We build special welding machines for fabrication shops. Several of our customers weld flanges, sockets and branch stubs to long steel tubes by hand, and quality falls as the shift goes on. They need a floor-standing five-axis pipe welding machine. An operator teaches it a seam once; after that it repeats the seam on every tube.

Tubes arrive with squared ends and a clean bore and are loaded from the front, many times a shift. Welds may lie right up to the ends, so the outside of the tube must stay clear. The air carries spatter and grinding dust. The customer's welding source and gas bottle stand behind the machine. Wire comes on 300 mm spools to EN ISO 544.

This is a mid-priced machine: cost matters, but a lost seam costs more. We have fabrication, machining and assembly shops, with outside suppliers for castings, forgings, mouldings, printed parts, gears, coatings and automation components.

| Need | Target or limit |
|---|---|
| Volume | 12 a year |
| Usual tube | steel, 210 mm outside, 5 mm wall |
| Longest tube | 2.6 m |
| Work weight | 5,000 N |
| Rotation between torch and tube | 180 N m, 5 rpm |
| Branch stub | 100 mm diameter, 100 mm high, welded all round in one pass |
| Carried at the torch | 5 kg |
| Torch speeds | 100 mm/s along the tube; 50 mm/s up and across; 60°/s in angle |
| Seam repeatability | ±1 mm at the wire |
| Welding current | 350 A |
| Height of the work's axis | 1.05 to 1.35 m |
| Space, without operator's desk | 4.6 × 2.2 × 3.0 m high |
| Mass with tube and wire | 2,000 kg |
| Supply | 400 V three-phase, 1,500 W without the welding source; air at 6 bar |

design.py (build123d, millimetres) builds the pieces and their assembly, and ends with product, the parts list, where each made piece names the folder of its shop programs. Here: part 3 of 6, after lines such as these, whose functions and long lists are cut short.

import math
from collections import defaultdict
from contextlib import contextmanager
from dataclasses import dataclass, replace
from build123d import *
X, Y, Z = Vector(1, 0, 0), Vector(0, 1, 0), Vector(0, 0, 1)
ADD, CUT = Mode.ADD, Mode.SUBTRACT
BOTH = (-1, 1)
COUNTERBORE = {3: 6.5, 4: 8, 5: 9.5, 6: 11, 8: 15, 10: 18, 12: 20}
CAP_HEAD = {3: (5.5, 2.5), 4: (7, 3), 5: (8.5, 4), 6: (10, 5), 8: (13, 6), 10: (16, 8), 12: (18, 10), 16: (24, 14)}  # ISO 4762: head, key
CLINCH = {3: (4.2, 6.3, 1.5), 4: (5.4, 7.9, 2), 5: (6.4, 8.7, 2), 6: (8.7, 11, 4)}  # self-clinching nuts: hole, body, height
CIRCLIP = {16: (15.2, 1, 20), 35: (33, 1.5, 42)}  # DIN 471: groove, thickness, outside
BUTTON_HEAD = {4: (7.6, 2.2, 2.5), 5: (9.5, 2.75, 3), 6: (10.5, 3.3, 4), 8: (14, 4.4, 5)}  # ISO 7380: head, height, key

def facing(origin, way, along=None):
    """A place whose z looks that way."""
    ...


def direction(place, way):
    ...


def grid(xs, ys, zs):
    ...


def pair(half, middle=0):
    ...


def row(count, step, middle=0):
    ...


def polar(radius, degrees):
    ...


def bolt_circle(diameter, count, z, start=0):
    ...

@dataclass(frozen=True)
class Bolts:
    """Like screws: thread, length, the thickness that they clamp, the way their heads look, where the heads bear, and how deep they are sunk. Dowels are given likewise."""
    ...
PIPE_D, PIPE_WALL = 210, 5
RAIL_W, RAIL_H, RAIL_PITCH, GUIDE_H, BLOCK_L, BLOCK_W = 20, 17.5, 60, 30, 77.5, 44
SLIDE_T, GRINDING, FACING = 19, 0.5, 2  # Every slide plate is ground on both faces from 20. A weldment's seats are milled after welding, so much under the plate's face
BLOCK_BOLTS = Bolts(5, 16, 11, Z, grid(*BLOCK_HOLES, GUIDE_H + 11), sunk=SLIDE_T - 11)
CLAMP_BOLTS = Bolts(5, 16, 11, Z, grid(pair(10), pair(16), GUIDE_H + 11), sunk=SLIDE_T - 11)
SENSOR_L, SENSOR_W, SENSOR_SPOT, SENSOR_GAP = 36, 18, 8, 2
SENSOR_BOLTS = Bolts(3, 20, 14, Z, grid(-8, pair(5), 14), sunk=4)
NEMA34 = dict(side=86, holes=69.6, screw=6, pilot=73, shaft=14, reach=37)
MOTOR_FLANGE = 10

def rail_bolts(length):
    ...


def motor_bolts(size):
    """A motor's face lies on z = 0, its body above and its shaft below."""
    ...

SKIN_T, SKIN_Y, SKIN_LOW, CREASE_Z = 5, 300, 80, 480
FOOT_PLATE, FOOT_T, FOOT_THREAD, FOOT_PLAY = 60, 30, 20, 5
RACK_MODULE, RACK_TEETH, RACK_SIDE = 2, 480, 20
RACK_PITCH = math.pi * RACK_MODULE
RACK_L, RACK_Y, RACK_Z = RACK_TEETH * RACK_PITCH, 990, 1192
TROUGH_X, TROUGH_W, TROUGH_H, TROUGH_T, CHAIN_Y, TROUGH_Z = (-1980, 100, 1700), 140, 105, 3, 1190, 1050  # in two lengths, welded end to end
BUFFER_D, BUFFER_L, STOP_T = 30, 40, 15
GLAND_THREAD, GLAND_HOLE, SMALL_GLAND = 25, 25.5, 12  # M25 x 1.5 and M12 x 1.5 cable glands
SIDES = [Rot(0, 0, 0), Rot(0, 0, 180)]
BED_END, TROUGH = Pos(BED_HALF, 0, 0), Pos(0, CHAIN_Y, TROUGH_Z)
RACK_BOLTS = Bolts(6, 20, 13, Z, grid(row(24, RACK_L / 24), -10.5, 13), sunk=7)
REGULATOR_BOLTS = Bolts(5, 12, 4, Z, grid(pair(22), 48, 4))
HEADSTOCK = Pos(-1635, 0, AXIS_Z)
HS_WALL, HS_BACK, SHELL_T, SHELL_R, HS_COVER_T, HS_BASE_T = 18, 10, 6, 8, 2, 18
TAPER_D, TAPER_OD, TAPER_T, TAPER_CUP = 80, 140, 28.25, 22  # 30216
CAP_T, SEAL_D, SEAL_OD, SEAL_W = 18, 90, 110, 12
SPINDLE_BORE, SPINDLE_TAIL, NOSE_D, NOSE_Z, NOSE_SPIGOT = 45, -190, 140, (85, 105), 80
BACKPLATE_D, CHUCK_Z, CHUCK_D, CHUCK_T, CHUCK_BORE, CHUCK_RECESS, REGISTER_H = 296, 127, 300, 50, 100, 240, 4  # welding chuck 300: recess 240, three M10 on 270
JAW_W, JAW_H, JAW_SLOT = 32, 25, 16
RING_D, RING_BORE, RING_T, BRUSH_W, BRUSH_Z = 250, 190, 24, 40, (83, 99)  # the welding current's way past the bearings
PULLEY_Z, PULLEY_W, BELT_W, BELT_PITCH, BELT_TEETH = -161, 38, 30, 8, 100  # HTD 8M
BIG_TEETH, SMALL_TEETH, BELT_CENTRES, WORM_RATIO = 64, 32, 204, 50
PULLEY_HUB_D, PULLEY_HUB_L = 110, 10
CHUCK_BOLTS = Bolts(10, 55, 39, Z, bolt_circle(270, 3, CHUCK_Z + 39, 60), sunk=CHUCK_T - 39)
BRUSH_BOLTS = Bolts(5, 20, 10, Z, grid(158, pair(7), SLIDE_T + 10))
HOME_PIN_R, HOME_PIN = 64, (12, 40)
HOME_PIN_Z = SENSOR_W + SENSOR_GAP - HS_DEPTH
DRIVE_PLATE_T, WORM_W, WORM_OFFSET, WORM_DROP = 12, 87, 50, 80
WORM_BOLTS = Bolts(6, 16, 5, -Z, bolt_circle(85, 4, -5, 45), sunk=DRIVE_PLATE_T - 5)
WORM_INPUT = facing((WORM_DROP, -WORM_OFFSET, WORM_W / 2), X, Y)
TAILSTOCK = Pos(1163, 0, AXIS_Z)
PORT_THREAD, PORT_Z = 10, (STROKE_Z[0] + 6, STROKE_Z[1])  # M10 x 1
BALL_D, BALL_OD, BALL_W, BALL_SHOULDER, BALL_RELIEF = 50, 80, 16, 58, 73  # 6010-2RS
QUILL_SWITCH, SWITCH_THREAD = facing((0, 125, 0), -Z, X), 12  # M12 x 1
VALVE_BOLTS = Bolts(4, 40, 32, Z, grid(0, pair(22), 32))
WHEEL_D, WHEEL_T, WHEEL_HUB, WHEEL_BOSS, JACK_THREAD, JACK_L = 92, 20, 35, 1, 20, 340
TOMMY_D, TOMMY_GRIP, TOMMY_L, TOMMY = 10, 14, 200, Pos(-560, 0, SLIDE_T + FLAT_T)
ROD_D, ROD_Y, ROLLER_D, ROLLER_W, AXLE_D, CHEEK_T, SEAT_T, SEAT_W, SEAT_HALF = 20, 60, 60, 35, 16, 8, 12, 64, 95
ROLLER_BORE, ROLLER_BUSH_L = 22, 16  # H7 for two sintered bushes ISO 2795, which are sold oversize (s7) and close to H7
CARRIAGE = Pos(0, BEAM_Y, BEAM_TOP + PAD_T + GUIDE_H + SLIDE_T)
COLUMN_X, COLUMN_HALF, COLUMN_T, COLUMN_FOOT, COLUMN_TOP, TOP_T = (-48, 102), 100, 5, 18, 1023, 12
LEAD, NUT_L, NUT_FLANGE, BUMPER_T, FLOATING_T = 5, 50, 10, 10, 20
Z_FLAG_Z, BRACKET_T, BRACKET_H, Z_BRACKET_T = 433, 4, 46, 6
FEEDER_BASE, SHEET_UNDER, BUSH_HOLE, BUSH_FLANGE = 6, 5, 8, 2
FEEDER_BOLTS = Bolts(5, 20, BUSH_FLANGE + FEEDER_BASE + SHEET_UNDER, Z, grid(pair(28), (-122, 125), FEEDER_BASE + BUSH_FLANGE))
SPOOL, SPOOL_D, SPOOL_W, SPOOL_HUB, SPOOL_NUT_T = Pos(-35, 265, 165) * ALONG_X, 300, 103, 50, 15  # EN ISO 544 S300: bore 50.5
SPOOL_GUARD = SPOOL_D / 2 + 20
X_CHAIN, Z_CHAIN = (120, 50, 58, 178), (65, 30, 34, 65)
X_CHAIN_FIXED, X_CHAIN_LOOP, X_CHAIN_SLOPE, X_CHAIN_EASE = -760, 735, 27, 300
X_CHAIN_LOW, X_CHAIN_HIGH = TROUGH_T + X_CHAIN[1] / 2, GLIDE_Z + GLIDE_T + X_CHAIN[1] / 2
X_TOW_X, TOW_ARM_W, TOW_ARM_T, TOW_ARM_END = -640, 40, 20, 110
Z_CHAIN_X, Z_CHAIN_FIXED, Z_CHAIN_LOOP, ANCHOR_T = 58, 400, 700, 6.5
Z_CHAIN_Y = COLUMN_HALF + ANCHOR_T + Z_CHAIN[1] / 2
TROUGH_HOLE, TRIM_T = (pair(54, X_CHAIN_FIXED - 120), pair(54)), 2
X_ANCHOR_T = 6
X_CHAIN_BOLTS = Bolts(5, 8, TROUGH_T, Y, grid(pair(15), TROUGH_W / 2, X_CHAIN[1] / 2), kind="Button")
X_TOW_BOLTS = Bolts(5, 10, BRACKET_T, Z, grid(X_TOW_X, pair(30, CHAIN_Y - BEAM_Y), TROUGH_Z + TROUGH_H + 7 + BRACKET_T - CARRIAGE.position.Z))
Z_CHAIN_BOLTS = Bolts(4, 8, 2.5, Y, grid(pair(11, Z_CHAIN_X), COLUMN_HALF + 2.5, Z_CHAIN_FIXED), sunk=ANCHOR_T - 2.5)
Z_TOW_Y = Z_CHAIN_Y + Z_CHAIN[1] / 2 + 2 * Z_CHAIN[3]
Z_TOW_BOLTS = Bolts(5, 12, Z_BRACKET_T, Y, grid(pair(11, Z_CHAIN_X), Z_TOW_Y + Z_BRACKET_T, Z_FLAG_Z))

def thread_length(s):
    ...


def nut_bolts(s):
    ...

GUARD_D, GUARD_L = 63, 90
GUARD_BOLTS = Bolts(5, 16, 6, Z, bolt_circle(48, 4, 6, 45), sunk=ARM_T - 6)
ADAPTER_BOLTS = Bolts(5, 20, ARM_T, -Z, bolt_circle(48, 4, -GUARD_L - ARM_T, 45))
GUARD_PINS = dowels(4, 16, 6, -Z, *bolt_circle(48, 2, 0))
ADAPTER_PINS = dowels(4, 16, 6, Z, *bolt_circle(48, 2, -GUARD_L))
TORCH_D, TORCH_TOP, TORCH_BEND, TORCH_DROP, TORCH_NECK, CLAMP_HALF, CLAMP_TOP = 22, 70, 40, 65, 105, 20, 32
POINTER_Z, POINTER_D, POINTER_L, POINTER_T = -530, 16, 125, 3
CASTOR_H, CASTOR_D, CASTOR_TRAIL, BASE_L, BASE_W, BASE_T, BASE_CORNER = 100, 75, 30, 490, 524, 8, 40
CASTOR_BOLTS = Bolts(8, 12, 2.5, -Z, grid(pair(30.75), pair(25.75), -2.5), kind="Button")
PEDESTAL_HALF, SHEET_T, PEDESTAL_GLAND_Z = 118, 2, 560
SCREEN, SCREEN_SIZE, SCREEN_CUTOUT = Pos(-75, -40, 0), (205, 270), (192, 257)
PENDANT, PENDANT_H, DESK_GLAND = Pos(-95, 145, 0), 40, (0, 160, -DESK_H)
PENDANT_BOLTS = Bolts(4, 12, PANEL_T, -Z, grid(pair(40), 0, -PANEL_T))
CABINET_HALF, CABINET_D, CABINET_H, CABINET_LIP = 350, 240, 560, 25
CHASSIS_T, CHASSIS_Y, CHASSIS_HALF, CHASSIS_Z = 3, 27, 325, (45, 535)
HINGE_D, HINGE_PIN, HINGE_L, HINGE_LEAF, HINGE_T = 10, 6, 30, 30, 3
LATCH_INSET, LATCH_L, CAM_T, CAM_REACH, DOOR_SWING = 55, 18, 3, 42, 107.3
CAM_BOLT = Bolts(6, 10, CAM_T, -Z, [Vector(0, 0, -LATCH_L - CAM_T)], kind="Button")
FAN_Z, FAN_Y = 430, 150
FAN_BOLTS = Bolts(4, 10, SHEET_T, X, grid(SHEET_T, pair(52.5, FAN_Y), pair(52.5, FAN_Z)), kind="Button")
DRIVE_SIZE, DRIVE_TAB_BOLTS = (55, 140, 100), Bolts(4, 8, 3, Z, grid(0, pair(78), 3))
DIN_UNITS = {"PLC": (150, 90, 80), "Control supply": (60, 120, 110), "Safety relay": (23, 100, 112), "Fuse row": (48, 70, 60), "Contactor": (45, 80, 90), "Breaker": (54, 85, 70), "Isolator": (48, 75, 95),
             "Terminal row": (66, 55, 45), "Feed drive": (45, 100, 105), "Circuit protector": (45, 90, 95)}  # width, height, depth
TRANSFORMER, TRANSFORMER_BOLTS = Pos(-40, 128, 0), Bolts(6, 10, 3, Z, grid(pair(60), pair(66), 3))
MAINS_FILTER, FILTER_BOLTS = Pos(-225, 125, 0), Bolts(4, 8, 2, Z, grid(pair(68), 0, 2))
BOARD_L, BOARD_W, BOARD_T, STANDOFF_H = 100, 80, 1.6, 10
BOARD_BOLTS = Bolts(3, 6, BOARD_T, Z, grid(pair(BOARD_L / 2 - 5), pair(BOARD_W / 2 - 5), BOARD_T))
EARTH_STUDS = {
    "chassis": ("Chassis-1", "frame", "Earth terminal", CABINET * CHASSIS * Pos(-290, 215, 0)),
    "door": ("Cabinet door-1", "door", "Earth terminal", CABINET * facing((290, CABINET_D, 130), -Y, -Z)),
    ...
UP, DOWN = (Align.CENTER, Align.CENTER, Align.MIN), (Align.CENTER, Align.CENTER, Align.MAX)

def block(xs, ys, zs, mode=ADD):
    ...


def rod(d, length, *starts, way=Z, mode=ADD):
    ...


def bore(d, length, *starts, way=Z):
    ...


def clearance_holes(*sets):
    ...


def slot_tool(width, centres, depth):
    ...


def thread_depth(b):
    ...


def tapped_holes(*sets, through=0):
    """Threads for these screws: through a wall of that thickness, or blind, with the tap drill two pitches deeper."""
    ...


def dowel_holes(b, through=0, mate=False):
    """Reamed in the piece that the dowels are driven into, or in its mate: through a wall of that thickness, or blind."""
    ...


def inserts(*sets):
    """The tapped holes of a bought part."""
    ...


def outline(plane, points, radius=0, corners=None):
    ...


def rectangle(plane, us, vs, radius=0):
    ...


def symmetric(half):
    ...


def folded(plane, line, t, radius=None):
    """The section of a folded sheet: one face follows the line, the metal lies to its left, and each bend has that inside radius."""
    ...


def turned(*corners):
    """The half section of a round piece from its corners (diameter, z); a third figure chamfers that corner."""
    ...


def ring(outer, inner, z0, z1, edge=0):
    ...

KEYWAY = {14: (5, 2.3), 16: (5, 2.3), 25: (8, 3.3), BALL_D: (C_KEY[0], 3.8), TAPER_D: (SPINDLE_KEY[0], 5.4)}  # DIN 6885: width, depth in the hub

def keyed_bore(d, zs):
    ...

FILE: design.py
def make_relay_board():
    with BuildPart() as board:
        block(pair(BOARD_L / 2), pair(BOARD_W / 2), (0, BOARD_T))
        bore(3.2, BOARD_T, *BOARD_BOLTS.seats, way=-Z)
    return board.part


# ================================================================ bought parts, modelled simply to their sizes
def cap_screw(d, length):
    head, key = CAP_HEAD[d]
    with BuildPart() as screw:
        revolve(turned((0, -length), (d, -length, 0.5), (d, 0), (head, 0), (head, d, d / 10), (0, d)), Axis.Z)
        add(socket_tool(key, d, 0.55 * d), mode=CUT)
    return screw.part


def button_screw(d, length):
    head, height, key = BUTTON_HEAD[d]
    with BuildPart() as screw:
        revolve(turned((0, -length), (d, -length, 0.5), (d, 0), (head, 0), (head, 0.15 * height), (0.82 * head, 0.65 * height), (0.52 * head, height), (0, height)), Axis.Z)
        add(socket_tool(key, height, 0.6 * height), mode=CUT)
    return screw.part


def socket_tool(across, top, depth):
    with BuildPart() as tool:
        with BuildSketch(Plane.XY.offset(top)):
            RegularPolygon(across / 2, 6, major_radius=False)
        extrude(amount=-depth)
    return tool.part


def hexagon_nut(d, across, height):
    with BuildPart() as nut:
        add(socket_tool(across, height, height))
        bore(d, height)
    return nut.part


def clinch_nut(d):
    hole, body, height = CLINCH[d]
    return round_part(turned((d, -0.9), (hole, -0.9), (hole, 0), (body, 0), (body, height), (d, height)))


def nyloc_nut(d, across, hexagon, height):
    with BuildPart() as nut:
        add(socket_tool(across, hexagon, hexagon))
        rod(0.9 * across, height)
        bore(d, height)
    return nut.part


def round_part(section):
    with BuildPart() as piece:
        revolve(section, Axis.Z)
    return piece.part


def rail_section(play):
    w, waist, h = RAIL_W / 2 + play, 7.3 + play, RAIL_H
    return outline(Plane.YZ, symmetric([(w, -play), (w, 0.45 * h), (waist, 0.58 * h), (waist, 0.68 * h), (w, 0.8 * h), (w, 0.95 * h + play), (w - 0.9, h + play)]))


def profile_rail(length):
    with BuildPart() as rail:
        extrude(rail_section(0), amount=length / 2, both=True)
        clearance_holes(rail_bolts(length))
    return rail.part


def make_guide_block():
    with BuildPart() as carriage:
        block(pair(25.25), pair(BLOCK_W / 2), (4.6, GUIDE_H))
        block(pair(BLOCK_L / 2), pair(BLOCK_W / 2 - 0.7), (4.6, GUIDE_H - 1.3))
        extrude(rail_section(0.06), amount=BLOCK_L, both=True, mode=CUT)
        inserts(BLOCK_BOLTS)
    return carriage.part


def make_rail_clamp():
    with BuildPart() as clamp:
        block(pair(20), pair(28), (4.6, GUIDE_H))
        extrude(rail_section(0), amount=BLOCK_L, both=True, mode=CUT)
        inserts(CLAMP_BOLTS)
    return clamp.part


CLAMP_LEVER = facing((0, -28, 17), -Y, -X)


def make_clamp_lever():
    """It can be lifted and set to point any way."""
    with BuildPart() as lever:
        rod(16, 44)
        rod(11, 85, (0, 0, 36), way=X)
    return lever.part


def make_rack():
    m, slope = RACK_MODULE, math.tan(math.radians(20))
    tooth = [(s * (RACK_PITCH / 4 - h * slope), h) for s, h in ((-1, -1.25 * m), (-1, m), (1, m), (1, -1.25 * m))]
    teeth = [(x + u, v) for x in row(RACK_TEETH, RACK_PITCH) for u, v in tooth]
    with BuildPart() as rack:
        extrude(outline(Plane.XY, [(-RACK_L / 2, m - RACK_SIDE), (-RACK_L / 2, -1.25 * m), *teeth, (RACK_L / 2, -1.25 * m), (RACK_L / 2, m - RACK_SIDE)]), amount=RACK_SIDE)
        clearance_holes(RACK_BOLTS)
    return rack.part


def make_levelling_foot():
    return round_part(turned((0, 0), (100, 0, 1), (100, 8), (36, 18), (36, 24), (FOOT_THREAD, 24), (FOOT_THREAD, SKIN_LOW - FOOT_PLAY, 1), (0, SKIN_LOW - FOOT_PLAY)))


def make_buffer():
    return round_part(turned((0, -10), (8, -10, 0.5), (8, 0), (BUFFER_D, 0), (BUFFER_D, BUFFER_L, 3), (0, BUFFER_L)))


def cable_gland(d, way, across, height):
    with BuildPart() as body:
        revolve(turned((way, -20), (d, -20, 1), (d, 6), (across - 1, 6), (across - 1, height, height / 7), (way, height)), Axis.Z)
        add(socket_tool(across, 6, 6))
        bore(way, 6)
    return body.part


def make_sensor():
    with BuildPart() as sensor:
        extrude(rectangle(Plane.XY, pair(SENSOR_L / 2), pair(SENSOR_W / 2), 1), amount=SENSOR_W)
        clearance_holes(SENSOR_BOLTS)
    return sensor.part


def stepper_case(size, stack, rear):
    """A closed-loop stepper: flange, laminated stack, and a rear cap with its encoder, brake and sockets."""
    side, corner = size["side"], size["holes"] / 2 - COUNTERBORE[size["screw"]] / 2 - 1
    with BuildPart() as case:
        extrude(rectangle(Plane.XY, pair(side / 2), pair(side / 2), 4), amount=stack)
        for x in BOTH:
            for y in BOTH:
                block((x * corner, x * side), (y * corner, y * side), (MOTOR_FLANGE, stack), CUT)
        rod(size["pilot"] - 0.04, 2, way=-Z)
        rod(side - 6, rear, (0, 0, stack))
        block((0, side / 2 + 8), pair(12), (stack + 3, stack + 19))
        bore(0.58 * side, stack - 24, (0, 0, 12))
        bore(size["shaft"] + 0.1, stack + 2, (0, 0, -2))
        clearance_holes(motor_bolts(size))
    return case.part


def stepper_rotor(size, stack):
    d, core = size["shaft"], 0.58 * size["side"] - 0.4
    return round_part(turned((0, -size["reach"]), (d, -size["reach"], 0.5), (d, 12.05), (core, 12.05), (core, stack - 12.05), (d, stack - 12.05), (d, stack - 1), (0, stack - 1)))


def planetary_case(size, length, shaft, bolts):
    side = size["side"]
    with BuildPart() as case:
        rod(side - 1, length)
        for z in (0, length - 16):
            extrude(rectangle(Plane.XY.offset(z), pair(side / 2), pair(side / 2), 4), amount=16)
        rod(size["pilot"] - 0.04, 3, way=-Z)
        bore(shaft + 6.1, 12, (0, 0, -3))
        bore(0.62 * side, length / 3, (0, 0, 8))
        bore(size["shaft"] + 12.1, length, (0, 0, 8))
        bore(size["pilot"], 3, (0, 0, length), way=-Z)
        inserts(bolts, motor_bolts(size).at(Pos(0, 0, length)))
    return case.part


def end_bolt(z, way):
    return Bolts(6, 16, 2.1, way, [Z * z + way * 1.6])


def planetary_output(size, length, shaft, reach, seat):
    """The planet carrier, and its shaft with the key fitted."""
    carrier = 0.62 * size["side"] - 0.4
    with BuildPart() as output:
        revolve(turned((0, 0.5 - reach), (shaft, 0.5 - reach, 0.5), (shaft, seat - reach), (shaft + 6, seat - reach), (shaft + 6, 8.05), (carrier, 8.05), (carrier, 7.95 + length / 3), (0, 7.95 + length / 3)), Axis.Z)
        block((shaft / 2 - 1, shaft / 2 + 2), pair(KEYWAY[shaft][0] / 2), (2 - reach, seat - reach - 1))
        inserts(end_bolt(-reach, -Z))
    return output.part


def input_hub(size, z0):
    """A gearbox's sun gear or worm with the clamp hub that takes the motor's shaft; z = 0 is the motor's face."""
    d = size["shaft"]
    return round_part(turned((0, z0), (d + 12, z0), (d + 12, -5), (d, -5, 0.5), (d, -size["reach"] - 1), (0, -size["reach"] - 1)))


WORM_SHAFT, WORM_WHEEL_D = 25, 73

WORM_SEAT = -PULLEY_Z - PULLEY_W - HS_WALL - DRIVE_PLATE_T


def make_worm_gearbox():
    with BuildPart() as case:
        extrude(rectangle(Plane.XY, (-60, 60), (-WORM_OFFSET - 34, 60), 10), amount=WORM_W)
        block((60, WORM_DROP), pair(43, -WORM_OFFSET), pair(43, WORM_W / 2))
        bore(WORM_WHEEL_D + 0.4, 30, (0, 0, WORM_W / 2 - 15))
        bore(WORM_SHAFT + 10.1, WORM_W, (0, 0, 8))
        bore(NEMA34["shaft"] + 12.1, WORM_DROP + 45.05, WORM_INPUT.position, way=-X)
        bore(NEMA34["pilot"], 3, WORM_INPUT.position, way=-X)
        inserts(WORM_BOLTS, motor_bolts(NEMA34).at(WORM_INPUT))
    return case.part


def make_worm_wheel():
    d, hub, (z0, z1), end = WORM_SHAFT, WORM_SHAFT + 10, pair(14.95, WORM_W / 2), WORM_SEAT + PULLEY_W - 0.5
    with BuildPart() as wheel:
        revolve(turned((0, 9), (hub, 9), (hub, z0), (WORM_WHEEL_D, z0), (WORM_WHEEL_D, z1), (hub, z1), (hub, WORM_SEAT), (d, WORM_SEAT), (d, end, 0.5), (0, end)), Axis.Z)
        block((d / 2 - 1, d / 2 + 3), pair(KEYWAY[d][0] / 2), (WORM_SEAT + 2, end - 2))
        inserts(end_bolt(end + 0.5, Z))
    return wheel.part


BELT_R = [n * BELT_PITCH / (2 * math.pi) for n in (BIG_TEETH, SMALL_TEETH)]
BELT_LEAN = math.asin((BELT_R[0] - BELT_R[1]) / BELT_CENTRES)
BELT_RUN = BELT_CENTRES * math.cos(BELT_LEAN)
BELT_WRAPS = (BELT_R[0] * (math.pi + 2 * BELT_LEAN), BELT_R[1] * (math.pi - 2 * BELT_LEAN))
BELT_LOOP, BELT_LAND, BELT_BACK = 2 * BELT_RUN + sum(BELT_WRAPS), 0.7, 1.6


def on_belt(s, h):
    """The point s along the belt from the middle of the big pulley's wrap, h outside the pitch line."""
    s = (s + BELT_LOOP / 2) % BELT_LOOP - BELT_LOOP / 2
    side, s = math.copysign(1, s), abs(s)
    big, small = min(s, BELT_WRAPS[0] / 2), max(s - BELT_WRAPS[0] / 2 - BELT_RUN, 0)
    run, angle = s - big - small, math.pi - big / BELT_R[0] - small / BELT_R[1]
    radius = BELT_R[0] + (BELT_R[1] - BELT_R[0]) * run / BELT_RUN + h
    return (BELT_CENTRES * run / BELT_RUN + radius * math.cos(angle), side * radius * math.sin(angle))


def make_timing_belt():
    step, turn = BELT_LOOP / BELT_TEETH, BELT_WRAPS[0] / 2
    inside = [on_belt(k * step + u, -BELT_LAND - depth) for k in range(BELT_TEETH) for u, depth in ((-2.5, 0), (-1.3, 3), (1.3, 3), (2.5, 0))]
    back = [on_belt(s, BELT_BACK) for s in (-turn, 0, turn, turn + BELT_RUN, BELT_LOOP / 2, -turn - BELT_RUN)]
    with BuildPart() as belt:
        with BuildSketch():
            with BuildLine():
                ThreePointArc(*back[:3])
                Line(*back[2:4])
                ThreePointArc(*back[3:])
                Line(back[5], back[0])
            make_face()
            add(outline(Plane.XY, inside), mode=CUT)
        extrude(amount=BELT_W / 2, both=True)
    return belt.part


def timing_pulley(teeth, shaft, flanged):
    radius, edge = teeth * BELT_PITCH / (2 * math.pi) - BELT_LAND, (PULLEY_W - BELT_W) / 2 - 1
    with BuildPart() as pulley:
        with BuildSketch():
            Circle(radius)
            with PolarLocations(radius - 0.7, teeth):
                Circle(2.8, mode=CUT)
        extrude(amount=PULLEY_W)
        if flanged:
            rod(2 * radius + 8, edge, (0, 0, 0), (0, 0, PULLEY_W - edge))
        else:
            rod(PULLEY_HUB_D, PULLEY_HUB_L, way=-Z)
            bore(HOME_PIN[0], HOME_PIN_Z + HOME_PIN[1] - PULLEY_Z, (-HOME_PIN_R, 0, 0))
        keyed_bore(shaft, (0 if flanged else -PULLEY_HUB_L, PULLEY_W))
    return pulley.part


TAPER_APEX, TAPER_ANGLES, TAPER_ROLLERS = -203, (16, 12.4), 21


def raceway(z, angle):
    return 2 * (z - TAPER_APEX) * math.tan(math.radians(angle))


def make_taper_cup():
    return round_part(turned((raceway(0, TAPER_ANGLES[0]) + 0.08, 0), (TAPER_OD, 0, 2), (TAPER_OD, TAPER_CUP), (raceway(TAPER_CUP, TAPER_ANGLES[0]) + 0.08, TAPER_CUP)))


def make_taper_cone():
    lean, half = sum(TAPER_ANGLES) / 2, math.radians((TAPER_ANGLES[0] - TAPER_ANGLES[1]) / 2)
    (near, far), low, high = (215.5, 233), 5.6, 23.3
    d_low, d_high = (raceway(z, TAPER_ANGLES[1]) + 0.6 for z in (low, high))
    with BuildPart() as cone:
        revolve(turned((TAPER_D, 2.25, 1), (d_low + 3, 2.25), (d_low + 3, low), (d_low, low), (d_high, high), (d_high + 10, high), (d_high + 10, TAPER_T), (TAPER_D, TAPER_T, 2)), Axis.Z)
        with Locations(*[Rot(0, 0, 360 * k / TAPER_ROLLERS) * Pos(0, 0, TAPER_APEX) * Rot(0, lean, 0) * Pos(0, 0, near) for k in range(TAPER_ROLLERS)]):
            Cone(near * math.tan(half), far * math.tan(half), far - near, align=UP)
    return cone.part


def make_ball_bearing_inner():
    return round_part(turned((BALL_D, 0, 0.8), (59.6, 0), (59.6, 4), (65, 4), (65, BALL_W - 4), (59.6, BALL_W - 4), (59.6, BALL_W), (BALL_D, BALL_W, 0.8)))


def make_ball_bearing_outer():
    return round_part(turned((59.7, 0.5), (71, 0.5), (71, 0), (BALL_OD, 0, 0.8), (BALL_OD, BALL_W, 0.8), (71, BALL_W), (71, BALL_W - 0.5), (59.7, BALL_W - 0.5), (59.7, BALL_W - 3.98), (65.06, BALL_W - 3.98), (65.06, 3.98), (59.7, 3.98)))


def make_shaft_seal():
    return round_part(turned((SEAL_OD, 0, 0.5), (SEAL_OD, SEAL_W, 0.5), (SEAL_D + 2, SEAL_W), (SEAL_D - 0.6, 4), (SEAL_D + 5, 2), (SEAL_D + 6, SEAL_W - 3), (SEAL_OD - 5, SEAL_W - 3), (SEAL_OD - 5, 0)))


def slotted_nut(d, outer, face, height):
    with BuildPart() as nut:
        revolve(turned((d, 0), (face, 0), (outer, height / 3), (outer, height, 0.5), (d, height)), Axis.Z)
        with PolarLocations(outer / 2, 4):
            Box(6, 7, 2 * height, mode=CUT)
    return nut.part


def parallel_key(key):
    return slot_tool(key[0], key[2] - key[0], key[1])


def make_chuck():
    with BuildPart() as chuck:
        revolve(turned((CHUCK_BORE, CHUCK_Z + 5), (CHUCK_RECESS, CHUCK_Z + 5), (CHUCK_RECESS, CHUCK_Z, 0.5), (CHUCK_D, CHUCK_Z, 2), (CHUCK_D, CHUCK_Z + CHUCK_T, 3), (CHUCK_BORE, CHUCK_Z + CHUCK_T, 1)), Axis.Z)
        with PolarLocations(0, 3):
            with Locations((CHUCK_D / 2, 0, CHUCK_Z + CHUCK_T)):
                Box(CHUCK_D - 60, JAW_W, 2 * JAW_SLOT, mode=CUT)
        with PolarLocations(CHUCK_D / 2, 3, 30):  # square sockets of the scroll's pinions
            with Locations((0, 0, CHUCK_Z + 20)):
                Box(30, 14, 14, mode=CUT)
        clearance_holes(CHUCK_BOLTS)
    return chuck.part


def make_chuck_jaw():
    face, grip = CHUCK_Z + CHUCK_T, PIPE_D / 2 - PIPE_WALL
    with BuildPart() as jaw:
        block((52, grip), pair(JAW_W / 2), (face, face + JAW_H))
        rod(2 * grip, JAW_H, (0, 0, face), mode=Mode.INTERSECT)
        block((52, 145), pair(JAW_W / 2), (face - JAW_SLOT, face))
    return jaw.part


PIPE_L = TAILSTOCK.position.X - HEADSTOCK.position.X - 2 * (CHUCK_Z + CHUCK_T)


def make_brush_foot():
    with BuildPart() as foot:
        block((RING_D / 2 + 2, RING_D / 2 + 40), pair(BRUSH_W / 2 + 4), (SLIDE_T, SLIDE_T + BRUSH_BOLTS.grip))
        clearance_holes(BRUSH_BOLTS)
    return foot.part


def make_brush_holder():
    r = RING_D / 2
    with BuildPart() as holder:
        block((r + 2, r + 26), pair(BRUSH_W / 2 + 4), (SLIDE_T + BRUSH_BOLTS.grip, BRUSH_Z[1] + 3))
        block((r, r + 20), pair(BRUSH_W / 2), BRUSH_Z, CUT)
    return holder.part


def make_carbon_brush():
    with BuildPart() as brush:
        block((RING_D / 2 - 3, RING_D / 2 + 20), pair(BRUSH_W / 2), BRUSH_Z)
        bore(RING_D, NOSE_Z[1])
    return brush.part


def p_clip(d, axis, bolts):
    with BuildPart() as clip:
        rod(2 * axis, 14, (0, -7, axis), way=Y)
        block((0, bolts.seats[0].X + 6), pair(6), (0, bolts.grip))
        bore(d, 14, (0, -7, axis), way=Y)
        clearance_holes(bolts)
    return clip.part


def make_lamp_base():
    return round_part(turned((10, -18), (GLAND_THREAD, -18, 1), (GLAND_THREAD, 0), (40, 0), (40, 8, 2), (22, 8), (22, 55), (40, 55), (62, 80), (62, 110), (10, 110)))


def make_lamp_lens():
    return round_part(turned((56, 110), (62, 110), (62, 222, 8), (0, 222), (0, 219), (56, 219, 7)))


def o_ring(inside, cord):
    with BuildPart() as seal:
        Torus((inside + cord) / 2, cord / 2)
    return seal.part


def make_port_elbow():
    with BuildPart() as elbow:
        rod(PORT_THREAD, 7, way=-Z)
        add(socket_tool(13, 6, 6))
        rod(12, 24)
        rod(12, 22, (0, 0, 17), way=X)
        bore(5, 24, (0, 0, -7))
        bore(6, 22, (0, 0, 17), way=X)
    return elbow.part


def make_quill_valve():
    with BuildPart() as valve:
        extrude(rectangle(Plane.XY, pair(20), pair(30), 3), amount=VALVE_BOLTS.grip)
        block(pair(50), pair(11), (2, 28))  # the two coils
        rod(20, 22, (0, 0, VALVE_BOLTS.grip))  # the regulator plate's knob
        clearance_holes(VALVE_BOLTS)
    return valve.part


def make_quill_switch():
    return round_part(turned((0, -50), (10, -50, 1), (10, -35), (SWITCH_THREAD, -35, 0.5), (SWITCH_THREAD, 6, 0.5), (0, 6)))


def make_roller_bush():
    return round_part(ring(ROLLER_BORE, AXLE_D, 0, ROLLER_BUSH_L, 0.4))


def make_tommy_bar():
    return round_part(turned((0, -TOMMY_L / 2), (TOMMY_D, -TOMMY_L / 2, 1), (TOMMY_D, 0), (TOMMY_GRIP, 0), (TOMMY_GRIP, TOMMY_L / 2, 1.5), (0, TOMMY_L / 2)))


def make_air_regulator():
    with BuildPart() as unit:
        block(pair(28), (0, 56), (0, REGULATOR_BOLTS.grip))
        block(pair(24), (-10, 36), (0, 46))
        rod(30, 40, (0, 36, 27), way=Y)
        rod(40, 14, (0, 13, 46))
        clearance_holes(REGULATOR_BOLTS)
    return unit.part


def make_filter_bowl():
    with BuildPart() as bowl:
        rod(38, 75, (0, -10, 25), way=-Y)
        rod(12, 90, (0, -10, 25), way=-Y)
    return bowl.part


def circlip(size):
    groove, t, outside = CIRCLIP[size]
    with BuildPart() as clip:
        revolve(ring(outside, groove, 0, t), Axis.Z)
        block((0, outside), pair(size / 18), (0, t), CUT)
    return clip.part


def dowel(d, length):
    return round_part(ring(d, 0, 0, length, d / 10))


def ball_screw(s):
    low, j, tail = -thread_length(s), s["journal"], s["tail"]
    return round_part(turned((0, low - FLOATING_T + 2), (tail, low - FLOATING_T + 2, 0.5), (tail, low), (s["d"], low, 0.5), (s["d"], 0, 0.5), (j, 0), (j, s["fixed"] + 11, 0.5), (s["drive"], s["fixed"] + 11), (s["drive"], s["end"], 0.5), (0, s["end"])))


def ball_nut(s):
    with BuildPart() as nut:
        rod(s["flange"], NUT_FLANGE)
        block(pair(s["flats"] / 2), pair(s["flange"]), (0, NUT_FLANGE), Mode.INTERSECT)
        rod(s["body"] - 0.03, NUT_L - NUT_FLANGE, way=-Z)
        bore(s["d"] + 0.1, NUT_L, (0, 0, NUT_FLANGE), way=-Z)
        clearance_holes(nut_bolts(s))
    return nut.part


def support_race(j, length, play=0, nut=0):
    """The inner rings and balls of a screw support, with the lock nut where it has one."""
    z0, z1 = pair(length / 4 + play / 2, length / 2)
    lock = [(j + 6, length + 0.5), (j + 11, length + 0.5), (j + 11, length + nut), (j, length + nut)] if nut else [(j + 6 + play, length), (j, length)]
    return turned((j, 0), (j + 6 + play, 0), (j + 6 + play, z0), (j + 13 + play, z0), (j + 13 + play, z1), (j + 6 + play, z1), *lock)


def screw_support(s, journal, length, bolts):
    with BuildPart() as support:
        block((-s["top"], s["height"]), pair(s["half"]), (0, length))
        revolve(support_race(journal, length, 0.06), Axis.Z, mode=CUT)
        bore(journal, length)
        clearance_holes(bolts)
    return support.part


def bumper_ring(s):
    return washer(s["d"] + 1, s["bumper"], BUMPER_T)


def coupling(size, s):
    """A jaw coupling with clamp hubs; z = 0 is its end on the screw."""
    (outer, length, grip), screw, d = size, s["drive"], NEMA34["shaft"]
    return round_part(turned((screw, 0, 0.5), (outer, 0, 1), (outer, length / 2 - 2), (outer - 2, length / 2 - 2), (outer - 2, length / 2 + 2), (outer, length / 2 + 2), (outer, length, 1), (d, length, 0.5), (d, length - 23), (0, length - 23), (0, grip + 1), (screw, grip + 1)))


def cable_chain(plane, path, size):
    """Links along a path in that plane: side plates, pivot bosses and cross bars. The first is pinned in its anchor and the loop rolls at half the speed;
    drawn, the links keep this shape and ride with the moving end"""
    width, height, pitch, _ = size
    count = round(path.length / pitch)
    pins = [path.position_at(k / count) for k in range(count + 1)]
    links = [Location((a + b) / 2, (0, 0, math.degrees(math.atan2(b.Y - a.Y, b.X - a.X)))) for a, b in zip(pins, pins[1:])]
    with BuildSketch() as plates:
        with Locations(*links):
            Rectangle(pitch, 0.8 * height)
        with Locations(*pins):
            Circle(height / 2 - 0.1)
    with BuildSketch() as bosses:
        with Locations(*pins):
            Circle(height / 5)
    with BuildSketch() as bars:
        with Locations(*links):
            with Locations(*[(0, v) for v in pair(0.4 * height - 1.5)]):
                Rectangle(0.3 * pitch, 4)
    layers = [(bars, 4 - width / 2, width - 8), *[(s, z, t) for s, inset, t in ((plates, 4, 5), (bosses, 1, 2)) for z in pair(width / 2 - inset, -t / 2)]]
    with BuildPart() as chain:
        add([Solid.extrude(plane.offset(z) * face, plane.z_dir * t) for sketch, z, t in layers for face in sketch.faces()])
    return chain.part


def travel_chain_path():
    radius, slope = X_CHAIN[3], math.radians(X_CHAIN_SLOPE)
    centre = Vector(X_CHAIN_LOOP, X_CHAIN_LOW + radius)
    crest = centre + Vector(*polar(radius, 90 + X_CHAIN_SLOPE))
    drop = crest.Y - X_CHAIN_HIGH - X_CHAIN_EASE * (1 - math.cos(slope))
    foot = crest - Vector(drop / math.tan(slope), drop)
    flat = Vector(foot.X - X_CHAIN_EASE * math.sin(slope), X_CHAIN_HIGH)
    with BuildLine() as path:
        Line((X_CHAIN_FIXED, X_CHAIN_LOW), (X_CHAIN_LOOP, X_CHAIN_LOW))
        CenterArc(centre, radius, -90, 180 + X_CHAIN_SLOPE)
        Line(crest, foot)
        RadiusArc(foot, flat, X_CHAIN_EASE)
        Line(flat, (X_TOW_X + 18, X_CHAIN_HIGH))
    return path.wire()


def make_travel_chain():
    tow, half = X_TOW_BOLTS.at(CARRIAGE).within(TROUGH), X_CHAIN[0] / 2 - 3
    x, z = tow.seats[0].X, tow.seats[0].Z - BRACKET_T
    with BuildPart() as chain:
        add(cable_chain(Plane.XZ, travel_chain_path(), X_CHAIN))
        block((x - 10, x + 23), pair(half), (z - 12, z))
        tapped_holes(tow, through=12)
    return chain.part


def make_travel_anchor():
    y = TROUGH_W / 2 - TROUGH_T
    with BuildPart() as anchor:
        block(pair(25), (y - X_ANCHOR_T, y), (2 * TROUGH_T, X_CHAIN[1] - TROUGH_T))
        tapped_holes(X_CHAIN_BOLTS, through=X_ANCHOR_T)
    return anchor.part


def make_trough_trim():
    xs, ys = TROUGH_HOLE
    grown = lambda by, z: rectangle(Plane.XY.offset(z), (xs[0] - by, xs[1] + by), (ys[0] - by, ys[1] + by), 20 + by)
    with BuildPart() as trim:
        extrude(grown(0, 0), amount=-TROUGH_T)
        extrude(grown(6, 0), amount=TRIM_T)
        extrude(grown(-TRIM_T, 0), amount=TROUGH_T, both=True, mode=CUT)
    return trim.part


def lift_chain_path():
    radius = Z_CHAIN[3]
    with BuildLine() as path:
        Line((Z_CHAIN_Y, Z_CHAIN_FIXED), (Z_CHAIN_Y, Z_CHAIN_LOOP))
        CenterArc((Z_CHAIN_Y + radius, Z_CHAIN_LOOP), radius, 180, -180)
        Line((Z_CHAIN_Y + 2 * radius, Z_CHAIN_LOOP), (Z_CHAIN_Y + 2 * radius, Z_FLAG_Z + 14))
    return path.wire()


def make_lift_chain():
    with BuildPart() as chain:
        add(cable_chain(Plane.YZ.offset(Z_CHAIN_X), lift_chain_path(), Z_CHAIN))
        block(pair(Z_CHAIN[0] / 2 - 3, Z_CHAIN_X), (Z_TOW_Y - 6, Z_TOW_Y), (Z_FLAG_Z - 8, Z_FLAG_Z + 18))
        tapped_holes(Z_TOW_BOLTS, through=6)
    return chain.part


def make_lift_anchor():
    half, zs = Z_CHAIN[0] / 2 + 0.1, pair(15, Z_CHAIN_FIXED)
    with BuildPart() as anchor:
        block(pair(half + 3, Z_CHAIN_X), (COLUMN_HALF, Z_CHAIN_Y + 10), zs)
        block(pair(half, Z_CHAIN_X), (COLUMN_HALF + ANCHOR_T, Z_TOW_Y), zs, CUT)
        clearance_holes(Z_CHAIN_BOLTS)
    return anchor.part


def make_wire_feeder():
    hub = SPOOL.position
    collar, guard = hub.X - SPOOL_W / 2 + 95, hub.Y + SPOOL_GUARD
    with BuildPart() as feeder:
        block(pair(40), (-135, 138), (0, FEEDER_BASE))
        extrude(outline(Plane.YZ.offset(-110), [(-110, FEEDER_BASE), (110, FEEDER_BASE), (110, 290), (-70, 290), (-110, 250)], 12), amount=170)
        extrude(rectangle(Plane.YZ.offset(60), pair(90), (30, 235), 10), amount=3)  # the door over the feed rolls
        block((-110, -95), (100, guard), (20, 290))
        block((-110, 40), (guard - 10, guard), (20, 290))
        rod(62, collar, (-95, hub.Y, hub.Z), way=X)
        rod(SPOOL_HUB, collar + SPOOL_W + SPOOL_NUT_T + 2, (-95, hub.Y, hub.Z), way=X)
        rod(40, 60, (-110, -70, 70), way=-X)  # torch socket
        bore(BUSH_HOLE, FEEDER_BOLTS.grip, *FEEDER_BOLTS.seats, way=-Z)
    return feeder.part


def make_shoulder_bush():
    low, sleeve = 1 - FEEDER_BASE - SHEET_UNDER, BUSH_HOLE - 0.2
    return round_part(turned((5.3, low), (sleeve, low, 0.3), (sleeve, 0), (15, 0), (15, BUSH_FLANGE), (5.3, BUSH_FLANGE)))


def make_wire_spool():
    with BuildPart() as spool:
        revolve(turned((SPOOL_HUB + 0.5, -SPOOL_W / 2), (SPOOL_D, -SPOOL_W / 2), (SPOOL_D, 4 - SPOOL_W / 2), (120, 4 - SPOOL_W / 2), (120, SPOOL_W / 2 - 4), (SPOOL_D, SPOOL_W / 2 - 4), (SPOOL_D, SPOOL_W / 2), (SPOOL_HUB + 0.5, SPOOL_W / 2)), Axis.Z)
        bore(70, SPOOL_W, *bolt_circle(210, 8, -SPOOL_W / 2))
    return spool.part


def make_collision_sensor():
    with BuildPart() as guard:
        revolve(turned((0, 0), (GUARD_D, 0, 1), (GUARD_D, -58, 1), (46, -58), (46, -72), (GUARD_D, -72, 1), (GUARD_D, -GUARD_L, 1), (0, -GUARD_L)), Axis.Z)
        inserts(GUARD_BOLTS, ADAPTER_BOLTS)
        for pins in (GUARD_PINS, ADAPTER_PINS):  # one dowel places each flange, and the other, in a slot, clocks it
            dowel_holes(pins, mate=True)
            with Locations(facing(pins.seats[1] - pins.way * pins.grip, -pins.way, X)):
                add(slot_tool(pins.d, 1, pins.grip + 2), mode=CUT)
    return guard.part


TORCH_WAY = Vector(-math.sin(math.radians(TORCH_BEND)), 0, -math.cos(math.radians(TORCH_BEND)))


def make_torch_neck():
    knee = Vector(0, 0, -TORCH_DROP)
    with BuildPart() as neck:
        with BuildLine() as line:
            FilletPolyline((0, 0, -35), knee, knee + TORCH_WAY * (TORCH_NECK - 55), radius=40)
        with BuildSketch(Plane.XY.offset(-35)):
            Circle(6.5)
        sweep(path=line.wire())
        rod(18, 60, knee + TORCH_WAY * (TORCH_NECK - 60), way=TORCH_WAY)
        bore(14, 20, knee + TORCH_WAY * TORCH_NECK, way=-TORCH_WAY)
        rod(6, 22, knee + TORCH_WAY * (TORCH_NECK - 21), way=TORCH_WAY)  # contact tip
    return neck.part


def star_knob(b):
    with BuildPart() as knob:
        with BuildSketch(Plane.XY.offset(10)):
            Circle(20)
            with PolarLocations(23, 7):
                Circle(6, mode=CUT)
        extrude(amount=13)
        rod(14, 10)
        rod(b.d, b.length, way=-Z)
    return knob.part


def make_castor_fork():
    with BuildPart() as fork:
        extrude(rectangle(Plane.XY, pair(38.5), pair(33.5), 6), amount=-CASTOR_BOLTS.grip)
        rod(46, 14, way=-Z)
        axle = CASTOR_D / 2 - CASTOR_H
        extrude(outline(Plane.XZ, [(20, -12), (-22, -12), (-42, axle - 8), (-22, axle - 10)], 4), amount=17.5, both=True)
        block((-60, 40), pair(15), (-CASTOR_H, -15), CUT)
        rod(8, 35, (-CASTOR_TRAIL, -17.5, axle), way=Y)
        block((-90, -20), pair(14), (-15, -12.5))  # brake pedal
        clearance_holes(CASTOR_BOLTS)
    return fork.part


def make_touch_screen():
    with BuildPart() as screen:
        extrude(rectangle(Plane.XY, *[pair(v / 2) for v in SCREEN_SIZE], 8), amount=7)
        extrude(rectangle(Plane.XY, *[pair(v / 2) for v in SCREEN_CUTOUT], 2), amount=-38)
        block(pair(72), pair(110), (6, 7), CUT)
    return screen.part


def control_head(*top):
    return round_part(turned((0, -14), (22, -14, 1), (22, 0), (30, 0), (30, 6, 1), *top))


def make_contact_block():
    with BuildPart() as contacts:
        extrude(rectangle(Plane.XY, pair(20), pair(15), 3), amount=-45)
        bore(22, 14, way=-Z)
    return contacts.part


def make_pendant():
    with BuildPart() as pendant:
        extrude(rectangle(Plane.XY, pair(78), pair(36), 14), amount=PENDANT_H)
        rod(18, 14, *grid(-14, pair(16), PENDANT_H))
        inserts(PENDANT_BOLTS)
    return pendant.part


def make_pendant_dial():
    with BuildPart() as dial:
        rod(58, 12, (38, 0, PENDANT_H))
        rod(10, 26, (55, 0, PENDANT_H))
    return dial.part


def make_pendant_stop():
    with BuildPart() as head:
        rod(16, 14, (-56, 0, PENDANT_H))
        rod(32, 12, (-56, 0, PENDANT_H + 14))
        fillet(head.edges().sort_by(Axis.Z)[-1], 4)
    return head.part


def tabbed_case(size, tabs, bolts):
    with BuildPart() as case:
        extrude(rectangle(Plane.XY, pair(size[0] / 2), pair(size[1] / 2), 2), amount=size[2])
        block(pair(tabs[0] / 2), pair(tabs[1] / 2), (0, bolts.grip))
        clearance_holes(bolts)
    return case.part


def make_stepper_drive():
    w, h, d = DRIVE_SIZE
    with BuildPart() as drive:
        add(tabbed_case(DRIVE_SIZE, (w - 10, h + 30), DRIVE_TAB_BOLTS))
        for z in row(7, 12, d / 2):  # heat sink
            block((w / 2 - 14, w), pair(h), pair(4, z), CUT)
        for y in row(3, 42):  # plugs: pulses, encoder, motor and supply
            block((-20, -6), pair(17, y), (d, d + 12))
    return drive.part


DIN_H, DIN_W = 7.5, 35


def top_hat_rail(length, bolts):
    with BuildPart() as rail:
        extrude(outline(Plane.YZ, [*symmetric([(13.5, 0), (13.5, DIN_H - 1), (DIN_W / 2, DIN_H - 1), (DIN_W / 2, DIN_H), (12.5, DIN_H), (12.5, 1)])]), amount=length / 2, both=True)
        clearance_holes(bolts)
    return rail.part


def rail_device(name):
    w, h, d = DIN_UNITS[name]
    with BuildPart() as device:
        block(pair(w / 2), pair(h / 2), (3, 0.7 * d))
        block(pair(w / 2), pair(0.28 * h), (0.7 * d, d))
        block(pair(w), pair(DIN_W / 2), (0, DIN_H), CUT)
        if name == "Isolator":  # the shaft to the handle in the door
            block(pair(3), pair(3), (d, CABINET_D - CHASSIS_Y))
    return device.part


def make_isolator_handle():
    with BuildPart() as handle:
        extrude(rectangle(Plane.XY, pair(32), pair(32), 5), amount=8)
        rod(22, 12, way=-Z)
        rod(46, 20)
        block(pair(27), pair(6), (8, 34))
        block(pair(5), pair(5), (-12, 2), CUT)  # the wide square socket that finds the shaft as the door shuts
    return handle.part


def make_hinge_pin():
    """The lower half of a weld-on flag hinge; its leaf lies on the cabinet's side."""
    face = HINGE_D / 2 + 1
    with BuildPart() as half:
        revolve(turned((0, -HINGE_L), (HINGE_D, -HINGE_L, 1), (HINGE_D, 0), (HINGE_PIN, 0), (HINGE_PIN, HINGE_L - 8, 1), (0, HINGE_L - 8)), Axis.Z)
        block((-face, HINGE_T - face), (-face - HINGE_LEAF, 0), (-HINGE_L, -1))
    return half.part


def make_hinge_socket():
    face = HINGE_D / 2 + 1
    with BuildPart() as half:
        revolve(ring(HINGE_D, 0, 0, HINGE_L, 0.5), Axis.Z)
        block((-face - HINGE_LEAF, 0), (-face, HINGE_T - face), (1, HINGE_L))
        bore(HINGE_PIN + 0.1, HINGE_L - 5)
    return half.part


def make_latch_housing():
    return round_part(turned((12, 2 - LATCH_L), (22, 2 - LATCH_L, 1), (22, 0), (28, 0), (28, 4, 1.5), (18, 4), (18, -6), (12, -6)))


def make_latch_spindle():
    with BuildPart() as spindle:
        revolve(turned((0, -LATCH_L), (11.9, -LATCH_L), (11.9, -5.95), (17.8, -5.95), (17.8, -4), (0, -4)), Axis.Z)
        block(pair(4), pair(4), (0.5 - LATCH_L - CAM_T, 3))  # square for the cam and for the key
        bore(CAM_BOLT.d, thread_depth(CAM_BOLT) + CAM_T, CAM_BOLT.seats[0])
    return spindle.part


def make_latch_cam():
    low, lip = -LATCH_L - CAM_T, -2 * SHEET_T
    with BuildPart() as cam:
        extrude(folded(Plane.XZ, [(-10, low), (22, low), (22, lip - CAM_T), (CAM_REACH, lip - CAM_T)], CAM_T, 1), amount=9, both=True)
        block(pair(4.05), pair(4.05), (low, -LATCH_L), CUT)
    return cam.part


def make_earth_stud():
    return round_part(turned((0, 0), (13, 0), (13, 1), (6, 1), (6, 16, 0.5), (0, 16)))


def ring_lug(barrel):
    with BuildPart() as terminal:
        rod(12, 1)
        block((0, 14), pair(2.8), (0, 1))
        rod(barrel, 13.5, (13, 0, barrel / 2 - 0.55), way=X)
        bore(6.4, 1)
    return terminal.part


def fan_frame(depth):
    with BuildPart() as frame:
        extrude(rectangle(Plane.YZ, pair(60, FAN_Y), pair(60, FAN_Z), 6), amount=-depth)
        bore(112, depth - 3, (0, FAN_Y, FAN_Z), way=-X)
        with Locations(*[facing((3 - depth, FAN_Y, z), X, Y) for z in row(7, 11, FAN_Z)]):
            add(slot_tool(8, 70, 3), mode=CUT)
        inserts(FAN_BOLTS)
    return frame.part


def make_standoff():
    with BuildPart() as post:
        add(socket_tool(5.5, 0, STANDOFF_H))
        rod(3, 5, (0, 0, -STANDOFF_H), way=-Z)
        bore(3, 6, way=-Z)
    return post.part


def washer(inner, outer, t):
    return round_part(ring(outer, inner, 0, t))


def make_jack_screw():
    return round_part(ring(JACK_THREAD, 0, -JACK_L, 0, 0.6))


def make_pipe():
    return round_part(ring(PIPE_D, PIPE_D - 2 * PIPE_WALL, 0, PIPE_L))


def make_wire_coil():
    return round_part(ring(SPOOL_D - 40, 120, 4 - SPOOL_W / 2, SPOOL_W / 2 - 4))


def make_torch_body():
    return round_part(turned((0, -35), (TORCH_D, -35, 2), (TORCH_D, TORCH_TOP, 1), (0, TORCH_TOP)))


def make_pointer():
    return round_part(turned((0, 12), (12, 12, 0.5), (12, 0), (POINTER_D, 0), (POINTER_D, -POINTER_L, 1), (8, -POINTER_L), (8, 3 - POINTER_L), (0, 3 - POINTER_L)))


def cable_bush(hole, way, length):
    return round_part(turned((way, -length), (hole, -length, 1), (hole, 0), (hole + 10, 0), (hole + 10, 4, 2), (way, 4, 1)))


def make_castor_wheel():
    return round_part(turned((8.1, -14.5), (CASTOR_D, -14.5, 4), (CASTOR_D, 14.5, 4), (8.1, 14.5)))


def make_screen_glass():
    with BuildPart() as glass:
        block(pair(70.5), pair(108.5), (6, 6.8))
    return glass.part


def make_push_button():
    return control_head((24, 6), (24, 11, 1), (0, 11))


def make_stop_button():
    return control_head((20, 6), (20, 18), (40, 20, 1), (40, 32, 5), (0, 33))


def make_selector():
    with BuildPart() as selector:
        add(make_push_button())
        block(pair(4), pair(14), (6, 28))
    return selector.part


def make_joystick():
    return control_head((24, 6), (12, 26), (9, 26), (9, 60), (22, 64, 2), (22, 88, 5), (0, 88))


def make_transformer():
    with BuildPart() as transformer:
        add(tabbed_case((150, 105, 110), (150, 150), TRANSFORMER_BOLTS))
        extrude(rectangle(Plane.XY.offset(20), pair(48), pair(72), 12), amount=72)
    return transformer.part


def make_mains_filter():
    return tabbed_case((120, 60, 55), (150, 40), FILTER_BOLTS)


# ================================================================ where each copy stands, on which body, and when it goes in
at, bodies, joins, order = defaultdict(list), defaultdict(list, frame=[]), [], []
benches = [order]


def lay(name, body, *places):
    names = [f"{name}-{len(at[name]) + k + 1}" for k in range(len(places))]
    at[name] += places
    bodies[body] += names
    return names


def step(names, way, travel, then=None):
    """The copies leave their place that way, and from inside a housing go on by a second move."""
    moves = {"path": [list(way * travel), list(then)]} if then else {"from": list(way), "travel": travel}
    benches[-1].append({"put": names, **moves} if benches[-1] else {"put": names})
    return names


def put(name, body, *places, way=Z, travel=150, then=None):
    return step(lay(name, body, *places), way, travel, then)


def unit(place, parts, way=Z, travel=150):
    """The parts of one bought unit, each on its body."""
    return step([lay(name, body, place)[0] for name, body in parts.items()], way, travel)


def bolt(body, *sets, then=None):
    for b in sets:
        put(f"{b.kind} screw M{b.d}x{b.length}", body, *b.frames(), way=b.way, travel=b.length + b.sunk + 1, then=then)


def pin(body, piece, b):
    """Dowels are driven into that piece before their mate goes on."""
    join("press", put(f"Dowel {b.d}x{b.length}", body, *b.frames(b.length), way=b.way, travel=b.length), piece)


def join(how, names, others):
    """Each of the first copies to its share of the second."""
    count = max(len(names), len(others))
    joins.extend([names[k * len(names) // count], others[k * len(others) // count], how] for k in range(count))


def weld(name, body, *places, to, way=Z, travel=150):
    names = put(name, body, *places, way=way, travel=travel)
    for others in to:
        join("weld", names, others)
    return names


@contextmanager
def aside(name, way, travel, then=None):
    benches.append([])
    yield
    steps = benches.pop()
    benches[-1].append({"group": name, "steps": steps})
    step(["@" + name], way, travel, then)


def up(place):
    return direction(place, Z)


def gland(body, wall, *places, then=None, names=("Cable gland", "Gland nut")):
    put(names[0], body, *places, way=up(places[0]), travel=22)
    put(names[1], body, *[p * Pos(0, 0, -wall) * Rot(180, 0, 0) for p in places], way=-up(places[0]), travel=22 - wall + 45 * bool(then), then=then)


def sensors(name, body, *places, bolts=None):
    put(name, body, *places, way=up(places[0]), travel=25)
    bolt(body, bolts or SENSOR_BOLTS.at(*places))


def clinch(sheet, t, *sets, then=None):
    for b in sets:
        join("press", put(f"Clinch nut M{b.d}", "frame", *[p * FLIP for p in b.frames(b.grip + t)], way=-b.way, travel=5, then=then), sheet)


def earth_stud(name):
    on, body, _, place = EARTH_STUDS[name]
    weld("Earth stud", body, place, to=[[on]], way=up(place), travel=10)


def earth_terminal(name):
    _, body, lug, place = EARTH_STUDS[name]
    for piece, z in ((lug, 1), ("Earth nut", 2)):
        put(piece, body, place * Pos(0, 0, z), way=up(place), travel=20)


def bush(name, body, place, wall):
    join("press", put(name, body, place, way=up(place), travel=14), wall)


def inward(places):
    """The pads under a pair of rails turn their shoulders to each other."""
    return [place * side for place, side in zip(places, SIDES)]


def end_to_end(places, whole, each):
    return [inward([place * Pos(x, 0, 0) for place in places]) for x in row(whole // each, each)]


def rails(name, body, length, places):
    put(name, body, *places, way=up(places[0]))
    bolt(body, rail_bolts(length).at(*places))


def motor(axis, size, body, rotor_body, place, hub):
    _, rotor = unit(place, {f"{axis} motor": body, f"{axis} rotor": rotor_body}, up(place), size["reach"] + 10)
    bolt(body, motor_bolts(size).at(place))
    join("clamp", [rotor], hub)


def end_washer(body, place):
    """A key carries the torque. This screw, like all on pieces that turn or travel, is set with threadlocker; only the lean screw, which is loosened to set the lean, goes in without"""
    put("Shaft washer", body, place, way=up(place), travel=5)
    bolt(body, end_bolt(0, Z).at(place))


FLIP = Rot(180, 0, 0)
